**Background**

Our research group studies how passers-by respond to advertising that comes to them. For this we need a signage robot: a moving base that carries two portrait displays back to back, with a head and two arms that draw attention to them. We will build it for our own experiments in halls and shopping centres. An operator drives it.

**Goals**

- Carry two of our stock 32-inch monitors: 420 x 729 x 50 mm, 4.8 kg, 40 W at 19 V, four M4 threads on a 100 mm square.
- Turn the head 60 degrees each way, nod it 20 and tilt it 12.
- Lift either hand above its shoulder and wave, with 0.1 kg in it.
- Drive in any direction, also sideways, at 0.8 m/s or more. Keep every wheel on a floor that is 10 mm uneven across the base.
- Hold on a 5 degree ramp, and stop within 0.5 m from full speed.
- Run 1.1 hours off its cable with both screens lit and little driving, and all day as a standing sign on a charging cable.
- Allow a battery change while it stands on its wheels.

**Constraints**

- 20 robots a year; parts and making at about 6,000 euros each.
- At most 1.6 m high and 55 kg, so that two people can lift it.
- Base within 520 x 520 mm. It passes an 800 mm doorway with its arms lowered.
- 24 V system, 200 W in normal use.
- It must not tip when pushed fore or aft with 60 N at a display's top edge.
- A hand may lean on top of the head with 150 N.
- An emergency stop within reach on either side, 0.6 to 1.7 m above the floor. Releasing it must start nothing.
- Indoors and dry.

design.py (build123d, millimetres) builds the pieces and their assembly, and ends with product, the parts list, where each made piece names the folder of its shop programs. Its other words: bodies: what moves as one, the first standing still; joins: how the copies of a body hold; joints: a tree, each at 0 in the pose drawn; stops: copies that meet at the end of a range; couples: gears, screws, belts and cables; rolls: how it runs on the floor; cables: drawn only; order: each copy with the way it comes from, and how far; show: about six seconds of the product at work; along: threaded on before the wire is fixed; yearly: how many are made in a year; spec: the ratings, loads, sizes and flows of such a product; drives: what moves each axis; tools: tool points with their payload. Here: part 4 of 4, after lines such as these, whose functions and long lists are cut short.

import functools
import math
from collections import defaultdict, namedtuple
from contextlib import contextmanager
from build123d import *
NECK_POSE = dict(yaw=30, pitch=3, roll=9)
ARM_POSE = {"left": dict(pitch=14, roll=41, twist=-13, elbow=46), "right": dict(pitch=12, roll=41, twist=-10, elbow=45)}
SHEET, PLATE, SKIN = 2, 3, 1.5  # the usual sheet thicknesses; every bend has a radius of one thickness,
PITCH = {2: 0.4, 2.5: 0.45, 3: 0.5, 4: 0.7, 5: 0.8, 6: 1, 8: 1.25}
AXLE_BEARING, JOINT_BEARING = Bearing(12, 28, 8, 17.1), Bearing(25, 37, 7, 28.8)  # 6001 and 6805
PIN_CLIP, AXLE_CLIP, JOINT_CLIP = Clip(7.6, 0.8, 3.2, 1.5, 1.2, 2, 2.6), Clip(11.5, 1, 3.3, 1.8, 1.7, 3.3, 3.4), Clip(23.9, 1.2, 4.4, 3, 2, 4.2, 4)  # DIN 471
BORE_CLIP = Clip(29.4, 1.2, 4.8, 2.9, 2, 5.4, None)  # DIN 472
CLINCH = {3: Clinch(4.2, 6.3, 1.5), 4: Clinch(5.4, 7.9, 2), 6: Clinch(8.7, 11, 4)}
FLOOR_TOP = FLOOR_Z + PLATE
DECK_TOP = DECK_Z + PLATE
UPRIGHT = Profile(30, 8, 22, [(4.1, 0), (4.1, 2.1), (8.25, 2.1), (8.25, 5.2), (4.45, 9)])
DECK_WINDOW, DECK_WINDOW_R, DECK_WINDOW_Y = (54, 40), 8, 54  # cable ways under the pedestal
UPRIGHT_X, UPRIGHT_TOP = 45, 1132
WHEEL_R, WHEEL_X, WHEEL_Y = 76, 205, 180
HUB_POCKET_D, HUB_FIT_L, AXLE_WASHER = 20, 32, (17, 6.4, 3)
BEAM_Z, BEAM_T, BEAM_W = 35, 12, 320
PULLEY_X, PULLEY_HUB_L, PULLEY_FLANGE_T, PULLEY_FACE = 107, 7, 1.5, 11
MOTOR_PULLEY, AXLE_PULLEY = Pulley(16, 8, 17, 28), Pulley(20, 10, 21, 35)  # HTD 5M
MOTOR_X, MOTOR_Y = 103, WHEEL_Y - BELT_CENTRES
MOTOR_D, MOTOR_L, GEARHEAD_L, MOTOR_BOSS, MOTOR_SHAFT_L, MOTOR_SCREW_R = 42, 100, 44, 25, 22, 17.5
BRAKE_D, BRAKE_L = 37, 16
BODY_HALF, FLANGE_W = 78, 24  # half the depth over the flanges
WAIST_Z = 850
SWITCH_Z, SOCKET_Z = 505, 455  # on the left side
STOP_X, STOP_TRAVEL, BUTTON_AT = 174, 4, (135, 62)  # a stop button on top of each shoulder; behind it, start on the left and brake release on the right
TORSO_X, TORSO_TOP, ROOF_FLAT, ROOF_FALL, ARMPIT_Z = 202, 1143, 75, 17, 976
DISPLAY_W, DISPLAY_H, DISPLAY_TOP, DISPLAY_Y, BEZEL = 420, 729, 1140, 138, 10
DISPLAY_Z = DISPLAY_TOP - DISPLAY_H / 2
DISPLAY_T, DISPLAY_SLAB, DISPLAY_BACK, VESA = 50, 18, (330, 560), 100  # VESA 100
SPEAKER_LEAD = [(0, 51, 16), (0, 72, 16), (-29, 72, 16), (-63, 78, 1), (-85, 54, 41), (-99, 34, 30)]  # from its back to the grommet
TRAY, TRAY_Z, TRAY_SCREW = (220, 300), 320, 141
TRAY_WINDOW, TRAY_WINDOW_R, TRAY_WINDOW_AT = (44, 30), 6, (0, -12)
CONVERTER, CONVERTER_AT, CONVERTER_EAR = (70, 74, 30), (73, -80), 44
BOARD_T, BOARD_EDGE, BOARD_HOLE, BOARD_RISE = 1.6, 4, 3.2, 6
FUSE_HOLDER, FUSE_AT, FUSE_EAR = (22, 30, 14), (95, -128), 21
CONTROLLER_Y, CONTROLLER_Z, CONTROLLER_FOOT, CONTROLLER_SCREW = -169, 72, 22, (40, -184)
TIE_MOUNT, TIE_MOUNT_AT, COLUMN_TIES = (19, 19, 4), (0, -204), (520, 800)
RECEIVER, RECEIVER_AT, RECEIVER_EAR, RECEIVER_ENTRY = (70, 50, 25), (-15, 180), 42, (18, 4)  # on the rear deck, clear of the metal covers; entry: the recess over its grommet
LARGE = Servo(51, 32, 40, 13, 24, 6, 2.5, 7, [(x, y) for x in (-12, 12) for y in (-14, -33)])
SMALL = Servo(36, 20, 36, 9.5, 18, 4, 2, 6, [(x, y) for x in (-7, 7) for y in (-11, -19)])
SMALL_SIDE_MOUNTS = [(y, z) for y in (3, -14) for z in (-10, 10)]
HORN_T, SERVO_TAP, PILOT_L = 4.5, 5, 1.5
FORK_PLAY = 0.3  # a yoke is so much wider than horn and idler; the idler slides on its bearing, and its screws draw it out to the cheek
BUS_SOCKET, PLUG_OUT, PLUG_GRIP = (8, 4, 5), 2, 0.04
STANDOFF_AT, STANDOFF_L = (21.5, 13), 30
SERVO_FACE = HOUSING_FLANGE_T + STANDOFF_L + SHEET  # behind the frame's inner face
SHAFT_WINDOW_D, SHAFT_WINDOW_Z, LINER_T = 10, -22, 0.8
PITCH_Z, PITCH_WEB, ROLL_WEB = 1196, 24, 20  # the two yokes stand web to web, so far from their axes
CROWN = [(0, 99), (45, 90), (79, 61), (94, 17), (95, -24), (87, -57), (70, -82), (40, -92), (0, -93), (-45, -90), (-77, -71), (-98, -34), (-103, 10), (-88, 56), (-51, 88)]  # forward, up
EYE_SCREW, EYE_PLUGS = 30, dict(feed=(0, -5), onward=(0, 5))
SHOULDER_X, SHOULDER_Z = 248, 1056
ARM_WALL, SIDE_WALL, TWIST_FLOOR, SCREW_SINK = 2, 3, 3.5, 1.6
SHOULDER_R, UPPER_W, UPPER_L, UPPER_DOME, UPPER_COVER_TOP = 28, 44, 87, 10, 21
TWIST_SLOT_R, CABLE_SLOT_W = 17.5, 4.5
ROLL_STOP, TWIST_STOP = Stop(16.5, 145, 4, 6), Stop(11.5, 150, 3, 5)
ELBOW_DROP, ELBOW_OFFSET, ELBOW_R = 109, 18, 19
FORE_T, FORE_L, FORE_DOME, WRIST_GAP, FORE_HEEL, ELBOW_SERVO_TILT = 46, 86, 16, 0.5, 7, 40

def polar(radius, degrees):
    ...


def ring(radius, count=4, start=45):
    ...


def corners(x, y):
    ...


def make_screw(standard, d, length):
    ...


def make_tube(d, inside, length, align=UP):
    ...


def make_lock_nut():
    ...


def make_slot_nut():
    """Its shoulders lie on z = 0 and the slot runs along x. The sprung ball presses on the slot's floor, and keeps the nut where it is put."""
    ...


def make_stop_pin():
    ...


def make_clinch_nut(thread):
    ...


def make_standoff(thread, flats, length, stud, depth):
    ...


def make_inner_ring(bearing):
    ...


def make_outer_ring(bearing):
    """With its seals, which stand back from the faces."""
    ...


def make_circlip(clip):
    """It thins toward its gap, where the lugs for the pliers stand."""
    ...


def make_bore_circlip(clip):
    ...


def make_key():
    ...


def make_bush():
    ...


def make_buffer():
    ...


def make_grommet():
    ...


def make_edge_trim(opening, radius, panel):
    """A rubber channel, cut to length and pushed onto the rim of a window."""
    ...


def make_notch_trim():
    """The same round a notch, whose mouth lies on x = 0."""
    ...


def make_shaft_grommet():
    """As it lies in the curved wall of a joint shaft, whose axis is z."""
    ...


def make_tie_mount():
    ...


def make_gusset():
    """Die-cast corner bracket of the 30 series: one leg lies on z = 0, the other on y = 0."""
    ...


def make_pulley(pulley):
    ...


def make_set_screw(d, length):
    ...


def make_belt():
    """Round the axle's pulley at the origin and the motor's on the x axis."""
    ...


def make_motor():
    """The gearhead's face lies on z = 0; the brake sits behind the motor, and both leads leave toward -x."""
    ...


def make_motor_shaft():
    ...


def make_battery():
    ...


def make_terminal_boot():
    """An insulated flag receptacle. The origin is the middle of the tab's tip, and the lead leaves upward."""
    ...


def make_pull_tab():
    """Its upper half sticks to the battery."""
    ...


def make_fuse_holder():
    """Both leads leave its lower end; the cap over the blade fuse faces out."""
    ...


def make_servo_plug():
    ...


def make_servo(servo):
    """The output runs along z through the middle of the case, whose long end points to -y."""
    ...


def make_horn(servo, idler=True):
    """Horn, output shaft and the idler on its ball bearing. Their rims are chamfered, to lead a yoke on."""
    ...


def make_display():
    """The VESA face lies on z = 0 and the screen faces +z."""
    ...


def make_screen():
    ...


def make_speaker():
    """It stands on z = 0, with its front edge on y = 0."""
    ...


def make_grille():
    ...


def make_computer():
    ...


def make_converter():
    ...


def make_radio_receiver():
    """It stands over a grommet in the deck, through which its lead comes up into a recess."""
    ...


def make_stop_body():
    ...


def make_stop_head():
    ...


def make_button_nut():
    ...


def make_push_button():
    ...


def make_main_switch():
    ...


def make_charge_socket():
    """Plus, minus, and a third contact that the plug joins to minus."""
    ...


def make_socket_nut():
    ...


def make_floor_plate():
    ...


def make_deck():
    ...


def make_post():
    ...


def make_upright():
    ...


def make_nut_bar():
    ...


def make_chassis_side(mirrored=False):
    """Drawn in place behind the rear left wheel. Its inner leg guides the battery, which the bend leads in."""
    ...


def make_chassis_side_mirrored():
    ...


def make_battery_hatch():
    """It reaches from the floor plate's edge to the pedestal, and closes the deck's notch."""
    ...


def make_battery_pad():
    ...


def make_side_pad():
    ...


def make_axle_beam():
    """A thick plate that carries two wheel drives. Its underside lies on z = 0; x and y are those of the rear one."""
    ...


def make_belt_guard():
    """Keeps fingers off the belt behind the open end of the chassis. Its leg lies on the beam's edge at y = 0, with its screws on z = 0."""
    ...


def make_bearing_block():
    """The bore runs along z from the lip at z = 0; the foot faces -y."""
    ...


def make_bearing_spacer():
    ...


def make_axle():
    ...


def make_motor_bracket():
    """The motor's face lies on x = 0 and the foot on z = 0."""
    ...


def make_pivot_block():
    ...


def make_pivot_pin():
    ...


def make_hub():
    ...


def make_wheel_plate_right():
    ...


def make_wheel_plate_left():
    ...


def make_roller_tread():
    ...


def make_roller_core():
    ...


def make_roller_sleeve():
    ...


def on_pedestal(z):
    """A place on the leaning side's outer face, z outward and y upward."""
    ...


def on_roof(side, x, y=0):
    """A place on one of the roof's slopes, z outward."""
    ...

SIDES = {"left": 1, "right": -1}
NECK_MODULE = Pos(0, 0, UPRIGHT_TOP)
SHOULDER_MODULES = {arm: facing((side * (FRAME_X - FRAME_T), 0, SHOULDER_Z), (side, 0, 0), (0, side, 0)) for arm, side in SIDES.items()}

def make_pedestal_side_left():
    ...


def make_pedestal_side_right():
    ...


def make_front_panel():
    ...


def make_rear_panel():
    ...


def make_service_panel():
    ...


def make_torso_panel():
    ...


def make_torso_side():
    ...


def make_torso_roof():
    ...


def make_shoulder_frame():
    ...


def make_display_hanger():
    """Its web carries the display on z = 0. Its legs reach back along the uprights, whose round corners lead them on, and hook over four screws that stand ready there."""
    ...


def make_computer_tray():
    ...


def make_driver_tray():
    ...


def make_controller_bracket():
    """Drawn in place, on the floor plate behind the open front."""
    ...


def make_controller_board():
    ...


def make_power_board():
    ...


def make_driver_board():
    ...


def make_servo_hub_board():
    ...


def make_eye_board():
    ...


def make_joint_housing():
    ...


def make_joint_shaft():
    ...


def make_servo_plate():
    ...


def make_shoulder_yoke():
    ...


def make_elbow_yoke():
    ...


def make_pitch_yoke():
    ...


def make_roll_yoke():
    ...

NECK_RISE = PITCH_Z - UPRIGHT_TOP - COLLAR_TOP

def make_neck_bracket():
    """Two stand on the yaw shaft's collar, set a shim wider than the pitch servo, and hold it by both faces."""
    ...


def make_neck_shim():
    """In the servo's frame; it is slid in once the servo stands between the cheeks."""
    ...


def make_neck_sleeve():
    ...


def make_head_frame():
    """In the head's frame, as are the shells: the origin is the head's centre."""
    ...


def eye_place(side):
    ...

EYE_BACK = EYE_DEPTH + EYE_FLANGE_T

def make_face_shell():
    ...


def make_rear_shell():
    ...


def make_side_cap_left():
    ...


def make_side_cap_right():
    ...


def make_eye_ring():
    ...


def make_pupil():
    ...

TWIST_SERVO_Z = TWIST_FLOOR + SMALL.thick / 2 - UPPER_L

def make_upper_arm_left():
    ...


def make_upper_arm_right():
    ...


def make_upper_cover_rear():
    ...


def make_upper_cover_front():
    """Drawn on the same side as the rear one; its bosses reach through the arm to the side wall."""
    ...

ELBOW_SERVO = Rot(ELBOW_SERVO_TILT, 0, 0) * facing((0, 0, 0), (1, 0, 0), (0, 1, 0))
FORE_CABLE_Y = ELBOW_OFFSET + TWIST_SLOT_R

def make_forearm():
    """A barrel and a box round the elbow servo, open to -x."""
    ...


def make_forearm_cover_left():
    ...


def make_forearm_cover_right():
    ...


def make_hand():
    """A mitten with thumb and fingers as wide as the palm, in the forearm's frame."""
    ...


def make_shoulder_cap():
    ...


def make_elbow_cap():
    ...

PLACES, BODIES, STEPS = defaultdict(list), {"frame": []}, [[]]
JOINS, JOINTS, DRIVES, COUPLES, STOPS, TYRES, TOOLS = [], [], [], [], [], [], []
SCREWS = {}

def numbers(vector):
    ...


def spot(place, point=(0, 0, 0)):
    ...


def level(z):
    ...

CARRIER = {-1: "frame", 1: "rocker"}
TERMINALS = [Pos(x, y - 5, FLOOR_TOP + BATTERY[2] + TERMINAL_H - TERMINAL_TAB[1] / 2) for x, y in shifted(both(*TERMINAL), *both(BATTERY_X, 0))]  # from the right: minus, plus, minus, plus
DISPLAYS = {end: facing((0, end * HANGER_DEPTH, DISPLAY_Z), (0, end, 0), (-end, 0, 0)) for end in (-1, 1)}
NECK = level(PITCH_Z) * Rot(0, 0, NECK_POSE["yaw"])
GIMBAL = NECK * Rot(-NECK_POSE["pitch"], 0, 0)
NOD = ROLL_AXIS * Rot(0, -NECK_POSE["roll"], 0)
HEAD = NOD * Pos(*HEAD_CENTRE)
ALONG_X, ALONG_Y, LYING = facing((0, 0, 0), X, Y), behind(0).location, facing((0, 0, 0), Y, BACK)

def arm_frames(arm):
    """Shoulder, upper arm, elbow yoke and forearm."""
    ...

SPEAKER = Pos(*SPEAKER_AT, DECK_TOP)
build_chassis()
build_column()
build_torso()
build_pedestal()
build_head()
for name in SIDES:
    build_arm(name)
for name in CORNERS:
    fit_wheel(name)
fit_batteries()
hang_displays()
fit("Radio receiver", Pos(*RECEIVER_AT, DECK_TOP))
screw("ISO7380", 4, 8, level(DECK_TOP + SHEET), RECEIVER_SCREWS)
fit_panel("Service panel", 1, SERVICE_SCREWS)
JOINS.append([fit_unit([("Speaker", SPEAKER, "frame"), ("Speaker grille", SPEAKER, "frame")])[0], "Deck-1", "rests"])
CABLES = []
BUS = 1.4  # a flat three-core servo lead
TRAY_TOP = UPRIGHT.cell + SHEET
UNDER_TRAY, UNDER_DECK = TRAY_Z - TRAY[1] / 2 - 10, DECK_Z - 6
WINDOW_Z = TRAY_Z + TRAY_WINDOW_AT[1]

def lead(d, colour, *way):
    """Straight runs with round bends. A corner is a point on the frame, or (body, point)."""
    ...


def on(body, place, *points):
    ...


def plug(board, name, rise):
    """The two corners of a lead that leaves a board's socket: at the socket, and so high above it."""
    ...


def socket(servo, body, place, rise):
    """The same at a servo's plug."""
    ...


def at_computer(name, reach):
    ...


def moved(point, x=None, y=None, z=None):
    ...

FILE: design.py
def wire_supply():
    # The batteries' leads rise from their boots through the deck's notches; each plus goes straight to its fuse.
    right_minus, right_plus, left_minus, left_plus = ([spot(place, (0, 0, z)) for z in (8.5, 24)] for place in TERMINALS)
    fuses = {(side, way): [(side * FUSE_AT[0] + 6 * way, TRAY_TOP + FUSE_HOLDER[2] / 2, TRAY_Z + FUSE_AT[1] - FUSE_HOLDER[1] / 2 - z) for z in (-0.5, 15)] for side in (-1, 1) for way in (-1, 1)}
    lead(3.6, "red", *left_plus, *fuses[1, 1][::-1])
    lead(3.6, "red", *right_plus, *fuses[-1, 1][::-1])
    y, z = BODY_HALF - 7, UNDER_TRAY - 5
    lead(3.6, "blue", *fuses[-1, -1], (-FUSE_AT[0] - 6, y, z), (-30, y, z - 8), (30, y, z - 8), moved(left_minus[1], x=60, y=y, z=z + 8), moved(left_minus[1], z=z + 8), left_minus[0])
    for start, colour, pin in ((fuses[1, -1], "red", -3.6), (right_minus, "black", 3.6)):
        end = [moved(p, x=p[0] + pin) for p in plug("power", "battery", 26)]
        lead(3.6, colour, *start, moved(start[1], x=0.75 * start[1][0], y=end[1][1], z=UNDER_TRAY + 12), moved(end[1], z=UNDER_TRAY + 12), *end[::-1])
    # Each pole of the main switch has its own lead from the power board and its own lead back.
    switch = [("switch", 2.6, on_pedestal(SWITCH_Z), (x, 5 * way, -26), 3.6 * way + x / 5, 18 + x / 2) for way in (-1, 1) for x in (-5.5, 5.5)]
    for k, (name, d, place, tab, pin, lane) in enumerate([*switch, ("charge", 5, on_pedestal(SOCKET_Z), (0, -3, -18), 0, -14), ("plugged", 2, on_pedestal(SOCKET_Z), (0, 4, -18), 0, -4)]):
        start = [moved(p, x=p[0] + pin) for p in plug("power", name, 30)]
        end, low, out = [spot(place, moved(tab, z=tab[2] - rise)) for rise in (20, 0)], start[1][2] - 28 - 3 * k, 5 * (tab[1] > 0)
        lead(d, "red", *start, moved(start[1], z=low), (122 + out, start[1][1], low), (122 + out, lane, low + 30), (100 + out, lane, end[0][2] - 75), moved(end[0], z=end[0][2] - 35), *end)
    # One lead to each shoulder serves its push button; two of its cores go on to the stop button.
    for name, side in SIDES.items():
        start, button, stop, y = plug("power", name, 24), on_roof(side, *BUTTON_AT), on_roof(side, STOP_X), UPRIGHT.cell + 12
        lead(4, "yellow", *start, moved(start[1], x=side * 78, z=TRAY_Z), moved(start[1], x=side * 78, z=TRAY_Z + TRAY[1] / 2), (side * 45, y, COLUMN_TIES[0] + 40), (side * 45, y, WAIST_Z + 50),
             *[spot(button, (0, 0, z)) for z in (-80, -25.5)])
        for v in (-3, 3):
            lead(1.6, "yellow", *[spot(button, (-3, v, z)) for z in (-25.5, -42)], spot(stop, (20, v, -33)), *[spot(stop, (3, v, z)) for z in (-33, -25.5)])
    low, high, y = TRAY_Z + CONVERTER_AT[1] - CONVERTER[1] / 2, TRAY_Z + CONVERTER_AT[1] + CONVERTER[1] / 2, -TRAY_TOP - CONVERTER[2] / 2
    for name, side in (("servos", -1), ("screens", 1)):
        start, x = plug("power", name, 28), side * (CONVERTER_AT[0] + 20)
        lead(4.5, "grey", *start, moved(start[1], x=side * 70, z=UNDER_TRAY - 4), (x, 20, UNDER_TRAY - 4), (x, y, UNDER_TRAY - 4), (x, y, low))
    end = plug("hub", "power", 26)
    lead(5, "red", (20 - CONVERTER_AT[0], y, low), (20 - CONVERTER_AT[0], y, low - 30), moved(end[1], z=low - 30), *end[::-1])
    top, x, end = TRAY_Z + TRAY[1] / 2, CONVERTER_AT[0] + 15, at_computer("supply", 20)
    lead(3.5, "black", (end[0][0], y, high), (end[0][0], y, high + 20), *end[::-1])
    for end, face in DISPLAYS.items():
        supply, video = ([spot(face, (end * u, 0, z)) for z in (-36, 1)] for u in (-10, 10))
        lead(3.5, "black", (x + 3 * end, y, high), (x + 3 * end, y, top), (14 + 3 * end, y, top + 130), moved(supply[0], y=y, z=DISPLAY_Z - 100), *([moved(supply[0], y=y)] if end > 0 else supply[:1]), supply[1])
        lead(5, "black", *at_computer("front" if end < 0 else "rear", 60), moved(video[0], y=y - 4 * end, z=DISPLAY_Z - 100), moved(video[0], y=y - 4 * end), video[1])


def wire_base():
    for k, (corner, (side, end)) in enumerate(zip(("front left", "front right", "rear left", "rear right"), ((1, -1), (-1, -1), (1, 1), (-1, 1))), 1):
        board, upper, carrier = f"drive{k}", k > 2, CARRIER[end]
        start, finish = plug("power", board, 20 + 5 * upper), plug(board, "power", 20 + 5 * upper)
        lead(3.6, "red", *start, *finish[::-1])
        start, x, y = plug(board, "motor", 30), side * (8 + 7 * upper), DECK_WINDOW_Y + 8
        lane = side * (84 + 8 * upper)
        tail = (side * (MOTOR_X - MOTOR_L + BRAKE_L + 6), end * MOTOR_Y, WHEEL_R + MOTOR_D / 2 - 0.5)
        lead(4.5, "black", *start, (lane, start[1][1], start[1][2] - 25), (lane, y + 4, UNDER_TRAY + 70), (x, y, UNDER_TRAY + 10), (x, y, UNDER_DECK - 5), (carrier, moved(tail, z=UNDER_DECK - 5)), (carrier, tail))
        start, x, y = plug("power", f"brake{k}", 22), side * (4 + 6 * upper), DECK_WINDOW_Y + 2
        tail = (side * (MOTOR_X - MOTOR_L + BRAKE_L / 2), end * MOTOR_Y, WHEEL_R + BRAKE_D / 2 - 0.5)
        lead(2.5, "black", *start, moved(start[1], x=side * (60 + 4 * upper), z=UNDER_TRAY + 50), (x, start[1][1], UNDER_TRAY + 10), (x, y, DECK_TOP + 10), (x, y, UNDER_DECK - 11),
             (carrier, moved(tail, z=UNDER_DECK - 11)), (carrier, tail))
        start, finish = plug("controller", f"drive{(4, 1, 3, 2)[k - 1]}", 26), plug(board, "signal", 14)
        x, y = side * (22 - 3.5 * upper), DECK_WINDOW_Y - 8
        lead(3, "grey", *start, moved(start[1], z=UNDER_DECK + 2), moved(start[1], y=-MOTOR_Y, z=UNDER_DECK + 2), (x, -DECK_WINDOW_Y, UNDER_DECK + 2), (x, y, UNDER_DECK + 2), (x, y, UNDER_TRAY),
             (side * (7 - 3.5 * upper), y + 26, UNDER_TRAY + 60), (side * (7 - 3.5 * upper), y + 26, finish[1][2] - 30), moved(finish[1], y=y + 26), finish[0])
    x, y = -22, DECK_WINDOW_Y + 6
    lead(3, "yellow", *plug("power", "radio", 14), (-66, 54, UNDER_TRAY - 10), (x, y, UNDER_TRAY - 15), (x, y, UNDER_DECK - 10), (*RECEIVER_AT, UNDER_DECK - 10), (*RECEIVER_AT, DECK_TOP + RECEIVER_ENTRY[1]))
    start, finish = plug("controller", "power", 22), plug("power", "logic", 18)
    loop = [(-20, start[1][1], FLOOR_TOP + 8), (*TIE_MOUNT_AT, FLOOR_TOP + 6), (28, TIE_MOUNT_AT[1] + 2, FLOOR_TOP + 26), (0, TIE_MOUNT_AT[1] - 2, UNDER_DECK - 2)]
    lead(3, "red", *start, moved(start[1], x=-42, z=FLOOR_TOP + 22), *loop, (0, DECK_WINDOW_Y - 4, UNDER_DECK - 2), (0, DECK_WINDOW_Y - 4, UNDER_TRAY), *finish[::-1])
    y = -DECK_WINDOW_Y - 8
    start, finish = plug("controller", "bus", 20), plug("hub", "signal", -y - TRAY_TOP - BOARD_RISE - BOARD_T)
    lead(3, "grey", *start, moved(start[1], z=UNDER_DECK - 4), (start[1][0], -MOTOR_Y, UNDER_DECK - 4), (finish[1][0], y, UNDER_DECK - 4), *finish[::-1])
    start = plug("controller", "usb", 30)
    lead(3.5, "grey", *start, moved(start[1], x=56, z=CONTROLLER_Z + 10), moved(start[1], x=56, z=UNDER_DECK - 8), (56, -MOTOR_Y, UNDER_DECK - 8), (19, y - 3, UNDER_DECK - 8), (19, y - 3, UNDER_TRAY), (33, y - 3, UNDER_TRAY + 40),
         *at_computer("controller", 30)[::-1])
    for k, name in enumerate(("sound", "speaker")):  # the speaker's twin lead loops over the deck, and parts under it
        start = [spot(SPEAKER, (u + 1.4 * k, v + 1.4 * k, z)) for u, v, z in SPEAKER_LEAD]
        down = moved(start[-1], z=UNDER_DECK - 4 - 3 * k)
        lead(1.6, "black", *start, down, moved(down, x=down[0] + 25, y=-MOTOR_Y), moved(down, x=-21 + 3 * k, y=-DECK_WINDOW_Y - 12),
             (-21 + 3 * k, -DECK_WINDOW_Y - 12, UNDER_TRAY), (-34 + 3 * k, -72, UNDER_TRAY + 40), (-34 + 3 * k, -66, WINDOW_Z - 20), *at_computer(name, 20)[::-1])


def up_the_column(limb, k, top):
    """From a socket of the hub board through the tray's window, and up an upright, where it is tied twice."""
    side, y = (SIDES[limb], 1.6 * k - 5) if limb in SIDES else (1 if k > 1 else -1, 3 + 1.6 * (k % 2))
    start, x = plug("hub", f"{limb}{k}", 17 + 2 * k), side * (UPRIGHT_X - UPRIGHT.cell / 2 - TIE_MOUNT[2] - BUS / 2)
    inside = moved(start[1], x=0.6 * start[1][0], z=WINDOW_Z + 2 * k - 3)
    return [*start, inside, moved(inside, y=y), moved(inside, y=y, z=WINDOW_Z + 60), (x, y, COLUMN_TIES[0] - 20), (x, y, COLUMN_TIES[1] + 20), moved(inside, y=y, z=top)]


def through_module(face, angle, body, x):
    """A loop that winds on the shaft, in at its window and along its bore."""
    turning = face * Rot(0, 0, angle)
    return [*on("frame", face, (x - 14, -44, SHAFT_WINDOW_Z)), *on(body, turning, (x, -22, SHAFT_WINDOW_Z), (x, 0, SHAFT_WINDOW_Z))]


def wire_arm(arm):
    """The pitch servo's lead stays in the torso; the other three pass the hollow shaft side by side."""
    side, face, (shoulder, upper, elbow, fore) = SIDES[arm], SHOULDER_MODULES[arm], arm_frames(arm)
    pitch, roll, twist = face * level(-SERVO_FACE - LARGE.thick / 2), upper * ALONG_Y, upper * level(TWIST_SERVO_Z) * Rot(0, 180, 0)
    link, forearm, beside, gap = f"{arm} upper arm", f"{arm} forearm", -side * (UPPER_W / 2 - ARM_WALL - 2), LARGE.nose - LARGE.length - PLUG_OUT - 5
    slot = polar(TWIST_SLOT_R, 90 - side * 25)
    ends = [socket(LARGE, "frame", pitch, 25)[::-1],
            [*on(link, upper, (beside, -6, gap)), *socket(LARGE, link, roll, 5)[::-1]],
            [*on(link, upper, (beside, -12, gap + 4), (-side * 9, -24, gap + 6)), *socket(SMALL, link, twist, 6)[::-1]],
            [*on(link, upper, (beside, 4, gap + 2), (0, 15, gap), (*slot, TWIST_SERVO_Z - 9), (*slot, -UPPER_L - 6)), *on(f"{arm} elbow", elbow, (0, 19, -22)),
             *on(forearm, fore, (0, FORE_CABLE_Y - 2, 4), (0, FORE_CABLE_Y - 2, -FORE_L / 2), (-27, ELBOW_OFFSET, -FORE_L / 2)), *socket(SMALL, forearm, fore * ELBOW_SERVO, 7)[::-1]]]
    for k, end in enumerate(ends):
        way, lane = up_the_column(arm, k, WAIST_Z + 20), 1.6 * (k - 2)
        way += [moved(way[-1], y=-45 + lane, z=WAIST_Z + 60), (side * (150 if k else 134), -45 + lane, ARMPIT_Z)]
        if k:
            way += [*on("frame", face, (side * lane - 14, -62, SHAFT_WINDOW_Z)), *through_module(face, -side * ARM_POSE[arm]["pitch"], f"{arm} shoulder", side * lane),
                    *on(f"{arm} shoulder", shoulder, (-side * 23, lane, 0)), *on(link, upper, (-side * 24, lane, 0), (beside, lane, -16))]
        lead(BUS, "black", *way, *end)


def wire_head():
    """The yaw servo's lead stays in the torso; those of pitch, roll and eyes pass the hollow shaft."""
    yaw, gap = NECK_MODULE * level(-SERVO_FACE - LARGE.thick / 2), SHEET + 1.6 - NECK_RISE
    end = socket(LARGE, "frame", yaw, 14)
    lead(BUS, "black", *up_the_column("neck", 0, SHOULDER_Z - 70), moved(end[1][1], z=SHOULDER_Z - 25), *end[::-1])
    right, left = ({name: on("head", HEAD * eye_place(side), (*at, -EYE_BACK - BOARD_T - 1), (*at, -EYE_BACK - 22)) for name, at in EYE_PLUGS.items()} for side in (-1, 1))
    ends = [socket(LARGE, "neck", NECK * ALONG_X, 12)[::-1],
            [*on("neck", NECK, (3, 0, gap), (3, -22, gap), (3, -22, -4)), *on("gimbal", GIMBAL, (12, -36, PITCH_WEB)), *socket(SMALL, "head", NOD * LYING, 16)[::-1]],
            [*on("neck", NECK, (0, 0, gap), (0, -22, gap), (0, -22, -4)), *on("gimbal", GIMBAL, (-12, -36, PITCH_WEB)), *right["feed"][::-1]]]
    for k, (end, colour, lane) in enumerate(zip(ends, ("black", "black", "grey"), (-1.6, 1.6, 0)), 1):
        lead(BUS, colour, *up_the_column("neck", k, SHOULDER_Z - 90), (lane, -66, SHOULDER_Z - 20), *on("frame", NECK_MODULE, (lane, -66, SHAFT_WINDOW_Z)),
             *through_module(NECK_MODULE, NECK_POSE["yaw"], "neck", lane), *end)
    lead(BUS, "grey", *right["onward"], *left["feed"][::-1])


wire_supply()
wire_base()
wire_head()
for name in SIDES:
    wire_arm(name)


def placed(name, piece):
    return [piece.moved(place) for place in PLACES[name]]


if __name__ == "__main__":
    assembly = Compound(children=[
        *placed("Floor plate", make_floor_plate()),  # Floor plate
        *placed("Rocker buffer", make_buffer()),  # Rocker buffer
        *placed("Tie mount", make_tie_mount()),  # Tie mount
        *placed("Beam spacer", make_tube(10, 5.3, BEAM_Z - FLOOR_TOP)),  # Beam spacer
        *placed("Axle beam", make_axle_beam()),  # Axle beam
        *placed("Bearing block", make_bearing_block()),  # Bearing block
        *placed("Axle", make_axle()),  # Axle
        *placed("Axle bearing inner ring", make_inner_ring(AXLE_BEARING)),  # Axle bearing inner ring
        *placed("Axle bearing outer ring", make_outer_ring(AXLE_BEARING)),  # Axle bearing outer ring
        *placed("Bearing spacer", make_bearing_spacer()),  # Bearing spacer
        *placed("Circlip 12", make_circlip(AXLE_CLIP)),  # Circlip 12
        *placed("Bore circlip 28", make_bore_circlip(BORE_CLIP)),  # Bore circlip 28
        *placed("Axle pulley", make_pulley(AXLE_PULLEY)),  # Axle pulley
        *placed("Set screw M3x5", make_set_screw(TWIST_STOP.d, TWIST_STOP.length)),  # Set screw M3x5
        *placed("Set screw M4x5", make_set_screw(4, 5)),  # Set screw M4x5
        *placed("Set screw M4x6", make_set_screw(ROLL_STOP.d, ROLL_STOP.length)),  # Set screw M4x6
        *placed("Key", make_key()),  # Key
        *placed("Motor bracket", make_motor_bracket()),  # Motor bracket
        *placed("Gear motor", make_motor()),  # Gear motor
        *placed("Gear motor shaft", make_motor_shaft()),  # Gear motor shaft
        *placed("Motor pulley", make_pulley(MOTOR_PULLEY)),  # Motor pulley
        *placed("Belt", make_belt()),  # Belt
        *placed("Belt guard", make_belt_guard()),  # Belt guard
        *placed("Pivot block", make_pivot_block()),  # Pivot block
        *placed("Pivot bush", make_bush()),  # Pivot bush
        *placed("Pivot pin", make_pivot_pin()),  # Pivot pin
        *placed("Circlip 8", make_circlip(PIN_CLIP)),  # Circlip 8
        *placed("Post", make_post()),  # Post
        *placed("Upright", make_upright()),  # Upright
        *placed("Controller bracket", make_controller_bracket()),  # Controller bracket
        *placed("Clinch nut M3", make_clinch_nut(3)),  # Clinch nut M3
        *placed("Board standoff", make_standoff(3, 5.5, BOARD_RISE, 6, 4.5)),  # Board standoff
        *placed("Controller board", make_controller_board()),  # Controller board
        *placed("Nut bar", make_nut_bar()),  # Nut bar
        *placed("Deck", make_deck()),  # Deck
        *placed("Clinch nut M6", make_clinch_nut(6)),  # Clinch nut M6
        *placed("Clinch nut M4", make_clinch_nut(4)),  # Clinch nut M4
        *placed("Battery pad", make_battery_pad()),  # Battery pad
        *placed("Grommet", make_grommet()),  # Grommet
        *placed("Deck trim", make_edge_trim(DECK_WINDOW, DECK_WINDOW_R, PLATE)),  # Deck trim
        *placed("Notch trim", make_notch_trim()),  # Notch trim
        *placed("Slot nut M6", make_slot_nut()),  # Slot nut M6
        *placed("Gusset", make_gusset()),  # Gusset
        *placed("Computer tray", make_computer_tray()),  # Computer tray
        *placed("Tray trim", make_edge_trim(TRAY_WINDOW, TRAY_WINDOW_R, SHEET)),  # Tray trim
        *placed("Computer", make_computer()),  # Computer
        *placed("Servo converter", make_converter()),  # Servo converter
        *placed("Screen converter", make_converter()),  # Screen converter
        *placed("Servo hub board", make_servo_hub_board()),  # Servo hub board
        *placed("Driver tray", make_driver_tray()),  # Driver tray
        *placed("Power board", make_power_board()),  # Power board
        *placed("Driver board", make_driver_board()),  # Driver board
        *placed("Battery fuse", make_fuse_holder()),  # Battery fuse
        *placed("Shoulder frame", make_shoulder_frame()),  # Shoulder frame
        *placed("Joint housing", make_joint_housing()),  # Joint housing
        *placed("Joint bearing inner ring", make_inner_ring(JOINT_BEARING)),  # Joint bearing inner ring
        *placed("Joint bearing outer ring", make_outer_ring(JOINT_BEARING)),  # Joint bearing outer ring
        *placed("Module standoff", make_standoff(4, 7, STANDOFF_L, 8, 8)),  # Module standoff
        *placed("Joint shaft", make_joint_shaft()),  # Joint shaft
        *placed("Stop pin", make_stop_pin()),  # Stop pin
        *placed("Circlip 25", make_circlip(JOINT_CLIP)),  # Circlip 25
        *placed("Servo plate", make_servo_plate()),  # Servo plate
        *placed("Large servo", make_servo(LARGE)),  # Large servo
        *placed("Large servo horn", make_horn(LARGE)),  # Large servo horn
        *placed("Servo plug", make_servo_plug()),  # Servo plug
        *placed("Shaft grommet", make_shaft_grommet()),  # Shaft grommet
        *placed("Neck bracket", make_neck_bracket()),  # Neck bracket
        *placed("Neck shim", make_neck_shim()),  # Neck shim
        *placed("Pitch yoke", make_pitch_yoke()),  # Pitch yoke
        *placed("Neck sleeve", make_neck_sleeve()),  # Neck sleeve
        *placed("Torso side", make_torso_side()),  # Torso side
        *placed("Torso roof", make_torso_roof()),  # Torso roof
        *placed("Torso panel", make_torso_panel()),  # Torso panel
        *placed("Pedestal side left", make_pedestal_side_left()),  # Pedestal side left
        *placed("Stop button body", make_stop_body()),  # Stop button body
        *placed("Stop button head", make_stop_head()),  # Stop button head
        *placed("Stop button nut", make_button_nut()),  # Stop button nut
        *placed("Push button", make_push_button()),  # Push button
        *placed("Push button nut", make_button_nut()),  # Push button nut
        *placed("Main switch", make_main_switch()),  # Main switch
        *placed("Charge socket", make_charge_socket()),  # Charge socket
        *placed("Charge socket nut", make_socket_nut()),  # Charge socket nut
        *placed("Pedestal side right", make_pedestal_side_right()),  # Pedestal side right
        *placed("Front panel", make_front_panel()),  # Front panel
        *placed("Rear panel", make_rear_panel()),  # Rear panel
        *placed("Roll yoke", make_roll_yoke()),  # Roll yoke
        *placed("Small servo", make_servo(SMALL)),  # Small servo
        *placed("Small servo horn", make_horn(SMALL)),  # Small servo horn
        *placed("Twist servo horn", make_horn(SMALL, idler=False)),  # Twist servo horn
        *placed("Head frame", make_head_frame()),  # Head frame
        *placed("Face shell", make_face_shell()),  # Face shell
        *placed("Eye ring", make_eye_ring()),  # Eye ring
        *placed("Pupil", make_pupil()),  # Pupil
        *placed("Eye board", make_eye_board()),  # Eye board
        *placed("Side cap left", make_side_cap_left()),  # Side cap left
        *placed("Side cap right", make_side_cap_right()),  # Side cap right
        *placed("Rear shell", make_rear_shell()),  # Rear shell
        *placed("Shoulder yoke", make_shoulder_yoke()),  # Shoulder yoke
        *placed("Upper arm left", make_upper_arm_left()),  # Upper arm left
        *placed("Upper cover front", make_upper_cover_front()),  # Upper cover front
        *placed("Upper cover rear", make_upper_cover_rear()),  # Upper cover rear
        *placed("Elbow yoke", make_elbow_yoke()),  # Elbow yoke
        *placed("Forearm", make_forearm()),  # Forearm
        *placed("Hand", make_hand()),  # Hand
        *placed("Forearm cover left", make_forearm_cover_left()),  # Forearm cover left
        *placed("Forearm cover right", make_forearm_cover_right()),  # Forearm cover right
        *placed("Shoulder cap", make_shoulder_cap()),  # Shoulder cap
        *placed("Elbow cap", make_elbow_cap()),  # Elbow cap
        *placed("Upper arm right", make_upper_arm_right()),  # Upper arm right
        *placed("Battery", make_battery()),  # Battery
        *placed("Pull tab", make_pull_tab()),  # Pull tab
        *placed("Terminal boot", make_terminal_boot()),  # Terminal boot
        *placed("Battery hatch", make_battery_hatch()),  # Battery hatch
        *placed("Chassis side", make_chassis_side()),  # Chassis side
        *placed("Chassis side mirrored", make_chassis_side_mirrored()),  # Chassis side mirrored
        *placed("Side pad", make_side_pad()),  # Side pad
        *placed("Hub", make_hub()),  # Hub
        *placed("Wheel plate left", make_wheel_plate_left()),  # Wheel plate left
        *placed("Roller core", make_roller_core()),  # Roller core
        *placed("Roller tread", make_roller_tread()),  # Roller tread
        *placed("Roller sleeve", make_roller_sleeve()),  # Roller sleeve
        *placed("Lock nut M3", make_lock_nut()),  # Lock nut M3
        *placed("Axle washer", make_tube(*AXLE_WASHER)),  # Axle washer
        *placed("Wheel plate right", make_wheel_plate_right()),  # Wheel plate right
        *placed("Display", make_display()),  # Display
        *placed("Screen", make_screen()),  # Screen
        *placed("Display hanger", make_display_hanger()),  # Display hanger
        *placed("Service panel", make_service_panel()),  # Service panel
        *placed("Speaker", make_speaker()),  # Speaker
        *placed("Speaker grille", make_grille()),  # Speaker grille
        *placed("Radio receiver", make_radio_receiver()),  # Radio receiver
        *placed("Countersunk screw M3x10", make_screw("ISO10642", 3, 10)),  # Countersunk screw M3x10
        *placed("Cap screw M3x65", make_screw("ISO4762", 3, 65)),  # Cap screw M3x65
        *placed("Pan screw M2x5", make_screw("ISO7045", 2, 5)),  # Pan screw M2x5
        *placed("Pan screw M2x6", make_screw("ISO7045", 2, 6)),  # Pan screw M2x6
        *placed("Button screw M2.5x5", make_screw("ISO7380", 2.5, 5)),  # Button screw M2.5x5
        *placed("Button screw M2.5x6", make_screw("ISO7380", 2.5, 6)),  # Button screw M2.5x6
        *placed("Button screw M3x5", make_screw("ISO7380", 3, 5)),  # Button screw M3x5
        *placed("Button screw M3x6", make_screw("ISO7380", 3, 6)),  # Button screw M3x6
        *placed("Button screw M3x8", make_screw("ISO7380", 3, 8)),  # Button screw M3x8
        *placed("Button screw M3x10", make_screw("ISO7380", 3, 10)),  # Button screw M3x10
        *placed("Button screw M4x6", make_screw("ISO7380", 4, 6)),  # Button screw M4x6
        *placed("Button screw M4x8", make_screw("ISO7380", 4, 8)),  # Button screw M4x8
        *placed("Button screw M4x10", make_screw("ISO7380", 4, 10)),  # Button screw M4x10
        *placed("Button screw M5x10", make_screw("ISO7380", 5, 10)),  # Button screw M5x10
        *placed("Button screw M5x12", make_screw("ISO7380", 5, 12)),  # Button screw M5x12
        *placed("Button screw M5x20", make_screw("ISO7380", 5, 20)),  # Button screw M5x20
        *placed("Button screw M6x10", make_screw("ISO7380", 6, 10)),  # Button screw M6x10
        *placed("Button screw M6x12", make_screw("ISO7380", 6, 12)),  # Button screw M6x12
        *placed("Button screw M8x20", make_screw("ISO7380", 8, 20)),  # Button screw M8x20
        *placed("Tapping screw 2.2x6.5", make_screw("TAPPING", 2.2, 6.5)),  # Tapping screw 2.2x6.5
        *placed("Tapping screw 2.9x9.5", make_screw("TAPPING", 2.9, 9.5)),  # Tapping screw 2.9x9.5
        *placed("Tapping screw 2.9x13", make_screw("TAPPING", 2.9, 13)),  # Tapping screw 2.9x13
        *placed("Tapping screw 2.9x16", make_screw("TAPPING", 2.9, 16)),  # Tapping screw 2.9x16
    ])


# ================================================================ the product
def made(name, material, finish):
    return {name: {"folder": name.lower().replace(" ", "_"), "material": material, "finish": finish}}


def bought(name, what, material=None, finish=None, grams=None, **more):
    return {name: {"bought": what, **({"material": material, "finish": finish, "grams": grams} if material else {"finish": finish} if finish else {}), **more}}


def thread(d, start, end, male=False, pitch=None):
    return {"male": male, "d": d, "pitch": pitch or PITCH[d], "from": numbers(start), "to": numbers(end)}


def threads(d, points, start, end):
    return [thread(d, (*p, start), (*p, end)) for p in points]


def servo_parts(size, servo, what, grams):
    half = servo.thick / 2
    case = [t for way in (-1, 1) for t in threads(servo.thread, servo.mounts, way * half, way * (half - SERVO_TAP))]
    case += [thread(servo.thread, (-servo.width / 2, *p), (SERVO_TAP - servo.width / 2, *p)) for p in SMALL_SIDE_MOUNTS if servo is SMALL]
    horn, idler = (threads(servo.thread, ring(servo.circle), way * (half + play + HORN_T), way * (half + play + 0.1)) for way, play in ((1, 0), (-1, FORK_PLAY)))
    parts = bought(f"{size} servo", what, "aluminium and PA66", "black plastic", 0.85 * grams, threads=case)
    parts |= bought(f"{size} servo horn", what, "aluminium 6061", "aluminium", 0.15 * grams, threads=horn + idler)
    return parts | (bought("Twist servo horn", what, "aluminium 6061", "aluminium", 0.1 * grams, threads=horn) if servo is SMALL else {})


def pulley_part(name, pulley, grams):
    return bought(name, f"timing pulley HTD 5M, {pulley.teeth} teeth, 9 mm belt, bore {pulley.bore}", "aluminium 6061", "aluminium", grams,
                  threads=[thread(4, (pulley.bore / 2, 0, PULLEY_HUB_L / 2), (pulley.hub / 2, 0, PULLEY_HUB_L / 2))])


SHEET_ALLOY, WHITE = "aluminium 5052-H32", "#f1f0ea paint"
MADE = [
    (SHEET_ALLOY, "aluminium", ["Floor plate", "Deck", "Chassis side", "Pedestal side left", "Pedestal side right", "Computer tray", "Driver tray", "Shoulder frame",
                                "Servo plate", "Chassis side mirrored", "Battery hatch", "Head frame"]),
    ("structural steel S355", "zinc steel", ["Shoulder yoke", "Elbow yoke", "Roll yoke"]),
    ("structural steel S700MC", "zinc steel", ["Pitch yoke", "Neck bracket"]),
    (SHEET_ALLOY, WHITE, ["Front panel", "Rear panel", "Service panel", "Torso panel", "Torso side", "Torso roof"]),
    (SHEET_ALLOY, "black paint", ["Controller bracket", "Belt guard"]),
    ("aluminium 6063-T6", "aluminium", ["Post", "Upright"]),
    ("aluminium 6061-T6", "aluminium", ["Axle beam", "Bearing block", "Bearing spacer", "Pivot block", "Hub", "Joint housing", "Joint shaft"]),
    ("mild steel S235", "black paint", ["Motor bracket", "Display hanger"]),
    ("stainless steel 303", "stainless steel", ["Axle", "Pivot pin"]),
    ("structural steel S355", "nickel", ["Wheel plate right", "Wheel plate left"]),
    ("TPU", "#dcdcc4 plastic", ["Roller tread"]),
    ("PA6", "#dcdcc4 plastic", ["Roller core"]),
    ("brass C360", "brass", ["Roller sleeve"]),
    ("foam", "black foam", ["Battery pad", "Side pad"]),
    ("PA12", WHITE, ["Neck sleeve", "Face shell", "Rear shell", "Side cap left", "Side cap right", "Upper arm left", "Upper arm right", "Upper cover front", "Upper cover rear",
                     "Forearm cover left", "Forearm cover right", "Shoulder cap", "Elbow cap"]),
    ("PA12", "#d9d9d6 paint", ["Forearm"]),
    ("PA12", "#f3eedc paint", ["Hand"]),
    ("acrylic", "translucent #c4f7cc plastic", ["Eye ring"]),
    ("acrylic", "black plastic", ["Pupil"]),
    ("FR4", "green", ["Power board", "Driver board", "Servo hub board", "Eye board"]),
    ("FR4", "black", ["Controller board"]),
    ("mild steel S235", "zinc steel", ["Nut bar"]),
    ("stainless steel 304", "stainless steel", ["Neck shim"]),
]
MOTOR = "brushless planetary gear motor 42 mm, 24 V, 40 W, 19:1, 160 rpm, 2 N m, Hall encoder, spring-applied brake 0.05 N m, 24 V"
MONITOR = "32-inch LCD monitor, 19 V 40 W, HDMI, VESA 100"
STOP = "emergency stop button 16 mm, low profile, one-piece body, 40 mm head, twist release, 2 NC, 24 V 2 A"
BUTTON = "flush push button 16 mm, momentary, 2 NO, 24 V 2 A"
SOCKET = "circular panel socket 21 mm, keyed, three female contacts, 30 A"
LOUDSPEAKER = "USB speaker 5 V 3 W"
BOUGHT = [
    *(bought(name, f"{standard} {'' if standard == 'TAPPING' else 'M'}{d}x{length}", finish="black steel" if standard == "ISO10642" else None) for name, (standard, d, length) in SCREWS.items()),
    *(bought(f"Set screw {size}", f"ISO4026 {size}") for size in ("M3x5", "M4x5", "M4x6")),
    bought("Stop pin", "hardened dowel pin 3 m6 x 10, steel, ISO 8734", "hardened steel, 60 HRC", "ground steel", 0.55),
    bought("Lock nut M3", "ISO10511 M3"), bought("Rocker buffer", "FOOT 16x6"),
    *(bought(f"Clinch nut M{thread}", f"CLINCH M{thread}") for thread in CLINCH),
    *(bought(f"{kind} bearing {part} ring", f"BEARING {size}") for kind, size in (("Axle", 6001), ("Joint", 6805)) for part in ("inner", "outer")),
    bought("Slot nut M6", "roll-in nut with sprung ball for profile 30, slot 8, M6, steel", "mild steel", "zinc steel", 13.8, threads=threads(6, [(0, 0)], 1.2, -6.4)),
    bought("Board standoff", "male-female hexagon standoff M3 x 6 + 6, 5.5 across flats, brass", "brass", "brass", 1.4, threads=[thread(3, (0, 0, -0.75), (0, 0, -6), True), *threads(3, [(0, 0)], BOARD_RISE, 1.5)]),
    bought("Module standoff", "male-female hexagon standoff M4 x 30 + 8, 7 across flats, brass", "brass", "brass", 10.8,
           threads=[thread(4, (0, 0, -1), (0, 0, -8), True), *threads(4, [(0, 0)], STANDOFF_L, STANDOFF_L - 8)]),
    bought("Beam spacer", "aluminium round spacer M5 x 10, plain, outside 10", "aluminium 6061", "aluminium", 1.5),
    bought("Axle washer", "hardened washer DIN 6340 M6, 17 x 3", "steel C45", "blackened steel", 4.6),
    bought("Key", "parallel key DIN6885 A 4 x 4 x 16, steel C45", "steel C45", "bright steel", 1.9),
    bought("Circlip 8", "shaft circlip DIN 471 8 x 0.8, groove 7.6 x 0.9", "spring steel", "blackened spring steel", 0.2),
    bought("Circlip 12", "shaft circlip DIN 471 12 x 1, groove 11.5 x 1.1", "spring steel", "blackened spring steel", 0.5),
    bought("Circlip 25", "shaft circlip DIN 471 25 x 1.2, groove 23.9 x 1.3", "spring steel", "blackened spring steel", 1.8),
    bought("Bore circlip 28", "bore circlip DIN 472 28 x 1.2, groove 29.4 x 1.3", "spring steel", "blackened spring steel", 1.8),
    bought("Pivot bush", "flanged sintered bush 8 x 12 x 16, flange 16 x 2", "sintered bronze SINT-A50, oil-soaked", "bronze", 8),
    bought("Gusset", "die-cast corner bracket 28 x 28 for profile 30", "aluminium A380", "aluminium", 20),
    bought("Grommet", "rubber grommet for a 12 mm hole, 12 x 8, 3 mm panel", "rubber", "black rubber", 1, flexible=True),
    bought("Shaft grommet", "thin rubber grommet for a 10 mm hole, 3 mm panel", "rubber", "black rubber", 0.2, flexible=True),
    bought("Deck trim", "rubber edge trim for a 3 mm panel, 175 long", "rubber", "black rubber", 2, flexible=True),
    bought("Notch trim", "rubber edge trim for a 3 mm panel, 215 long", "rubber", "black rubber", 2.5, flexible=True),
    bought("Tray trim", "rubber edge trim for a 2 mm panel, 138 long", "rubber", "black rubber", 1.5, flexible=True),
    bought("Tie mount", "self-adhesive cable tie mount 19 x 19", "PA66", "white plastic", 1),
    pulley_part("Motor pulley", MOTOR_PULLEY, 18), pulley_part("Axle pulley", AXLE_PULLEY, 29),
    bought("Belt", "timing belt round-tooth 5 mm, 9 wide, endless, 180 long, 36 teeth", "rubber", "black rubber", 5.5, flexible=True),
    bought("Gear motor", MOTOR, "steel and zinc", "black paint", 680, threads=threads(4, ring(MOTOR_SCREW_R), 0, -8)), bought("Gear motor shaft", MOTOR, "steel C45", "steel", 13),
    servo_parts("Large", LARGE, "serial bus servo 51 x 32 x 40, 12 V, steel gears 362:1, 12-bit magnetic encoder, 3 N m rated, 7.6 N m stall", 105),
    servo_parts("Small", SMALL, "serial bus servo 36 x 20 x 36, 12 V, steel gears 320:1, 12-bit magnetic encoder, 1.5 N m rated, 3.2 N m stall", 58),
    # The case is plastic all round; both poles are tabs on its top.
    bought("Battery", "sealed lead battery 12 V 12 Ah, 151 x 98 x 94, 100 over its F2 tabs", "lead in ABS", "black plastic", 3800),
    bought("Terminal boot", "fully insulated flag receptacle 6.3 x 0.8, for 4 mm2", "brass in PA66", "yellow plastic", 1.5),
    bought("Battery fuse", "blade fuse holder with cap and mounting ear, 4 mm2 leads, fuse 30 A", "PA66", "black plastic", 14),
    bought("Pull tab", "self-adhesive battery pull tab 25 x 70", "polyester webbing", "black fabric", 1.5),
    bought("Servo plug", "keyed three-way plug of a bus servo lead, 5 A", "PA66", "white plastic", 0.3),
    bought("Display", MONITOR, "ABS and steel", "#1c1d20 plastic", 2700, threads=threads(4, corners(VESA / 2, VESA / 2), 0, 10)), bought("Screen", MONITOR, "glass", "#eaf8fb plastic", 2100),
    bought("Speaker", LOUDSPEAKER, "ABS", "#8b8b8e plastic", 190), bought("Speaker grille", LOUDSPEAKER, "steel mesh", "#68686b paint", 10),

    bought("Computer", "fanless mini computer 19 V 25 W, two HDMI, USB, wireless", "aluminium", "black paint", 700),
    bought("Screen converter", "DC-DC converter 24 V to 19 V, 8 A", "aluminium", "aluminium", 280),
    bought("Servo converter", "DC-DC converter 24 V to 12 V, 20 A", "aluminium", "aluminium", 290),
    bought("Radio receiver", "fail-safe radio receiver 24 V, relay contacts, with hold-to-run hand switch", "ABS", "black plastic", 150),
    bought("Stop button body", STOP, "pa6", "yellow plastic", 9, threads=[thread(16, (0, 0, -16), (0, 0, -0.5), True, 1)]), bought("Stop button head", STOP, "pa6", "red plastic", 9),
    bought("Stop button nut", STOP, "pa6", "grey plastic", 1, threads=[thread(16, (0, 0, -6), (0, 0, -2), False, 1)]),
    bought("Push button", BUTTON, "pa6", "grey plastic", 8, threads=[thread(16, (0, 0, -16), (0, 0, -0.5), True, 1)]),
    bought("Push button nut", BUTTON, "pa6", "grey plastic", 1, threads=[thread(16, (0, 0, -6), (0, 0, -2), False, 1)]),
    bought("Main switch", "rectangular rocker switch 31 x 25, cut-out 28.5 x 22, 2-pole, heavy duty, 30 A", "pa66", "black plastic", 14.5),
    bought("Charge socket", SOCKET, "pa6, glass-filled", "black plastic", 18, threads=[thread(21, (0, 0, -18), (0, 0, 0), True, 1)]),
    bought("Charge socket nut", SOCKET, "pa6, glass-filled", "black plastic", 2, threads=[thread(21, (0, 0, -7), (0, 0, -2), False, 1)]),
]


def arm_move(arm, **angles):
    joints = dict(pitch="shoulder pitch", roll="shoulder roll", twist="twist", elbow="elbow")
    return {f"{arm} {joints[axis]}": angle - ARM_POSE[arm][axis] for axis, angle in angles.items()}


def neck_move(**angles):
    return {f"neck {axis}": angle - NECK_POSE[axis] for axis, angle in angles.items()}


product = {
    "name": "Signage robot with two displays",
    "yearly": 20,
    "pieces": {name: entry for part in [*(made(name, material, finish) for material, finish, names in MADE for name in names), *BOUGHT] for name, entry in part.items()},
    "bodies": BODIES,
    "joins": JOINS,
    "joints": sorted(JOINTS, key=lambda joint: joint["on"] != "frame"),
    "stops": STOPS,
    "couples": COUPLES,
    "drives": DRIVES,
    "tools": TOOLS,
    # It also drives sideways and turns on the spot
    "rolls": {"along": [0, -1, 0], "wheels": TYRES},
    # Each is drawn as one strand: a servo or eye lead has three cores, a supply lead two, a signal lead six or seven and a motor's eight
    "cables": CABLES,
    "order": STEPS[0],
    "show": [
        {"move": {"roll": 350, **neck_move(yaw=0, pitch=0, roll=0), **arm_move("left", pitch=0, roll=22, twist=-90, elbow=10), **arm_move("right", pitch=0, roll=22, twist=-90, elbow=10)}, "seconds": 1.5},
        {"move": {**neck_move(yaw=-40, pitch=10, roll=-10), **arm_move("right", pitch=120, roll=75, twist=-10, elbow=80), **arm_move("left", roll=36, elbow=45)}, "seconds": 1.5},
        {"move": {**arm_move("right", twist=30, elbow=40), **neck_move(roll=10)}, "seconds": 0.6},
        {"move": {**arm_move("right", twist=-10, elbow=85), **neck_move(roll=-10)}, "seconds": 0.6},
        {"move": {**neck_move(yaw=40, pitch=-18, roll=0), **arm_move("right", **ARM_POSE["right"]), **arm_move("left", pitch=55, roll=50, twist=0, elbow=70)}, "seconds": 1.4},
        {"move": {"roll": 0, **neck_move(**NECK_POSE), **arm_move("left", **ARM_POSE["left"])}, "seconds": 1.4},
    ],
    "spec": {"grams": 48000, "size": [None, 2 * (WHEEL_Y + WHEEL_R), 1373], "volts": 24, "watts": 200, "run_hours": 1.1,
             "loads": [{"on": "Face shell-1", "newtons": 150, "way": [0, 0, -1], "at": spot(HEAD, (0, 0, CROWN[0][1]))},  # a hand leans on the head: the servos give way until the gimbal's stops bear it
                       {"on": "Display-1", "newtons": 60, "way": [0, 1, 0], "at": [0, -DISPLAY_Y, DISPLAY_TOP - BEZEL / 2]}]},
}
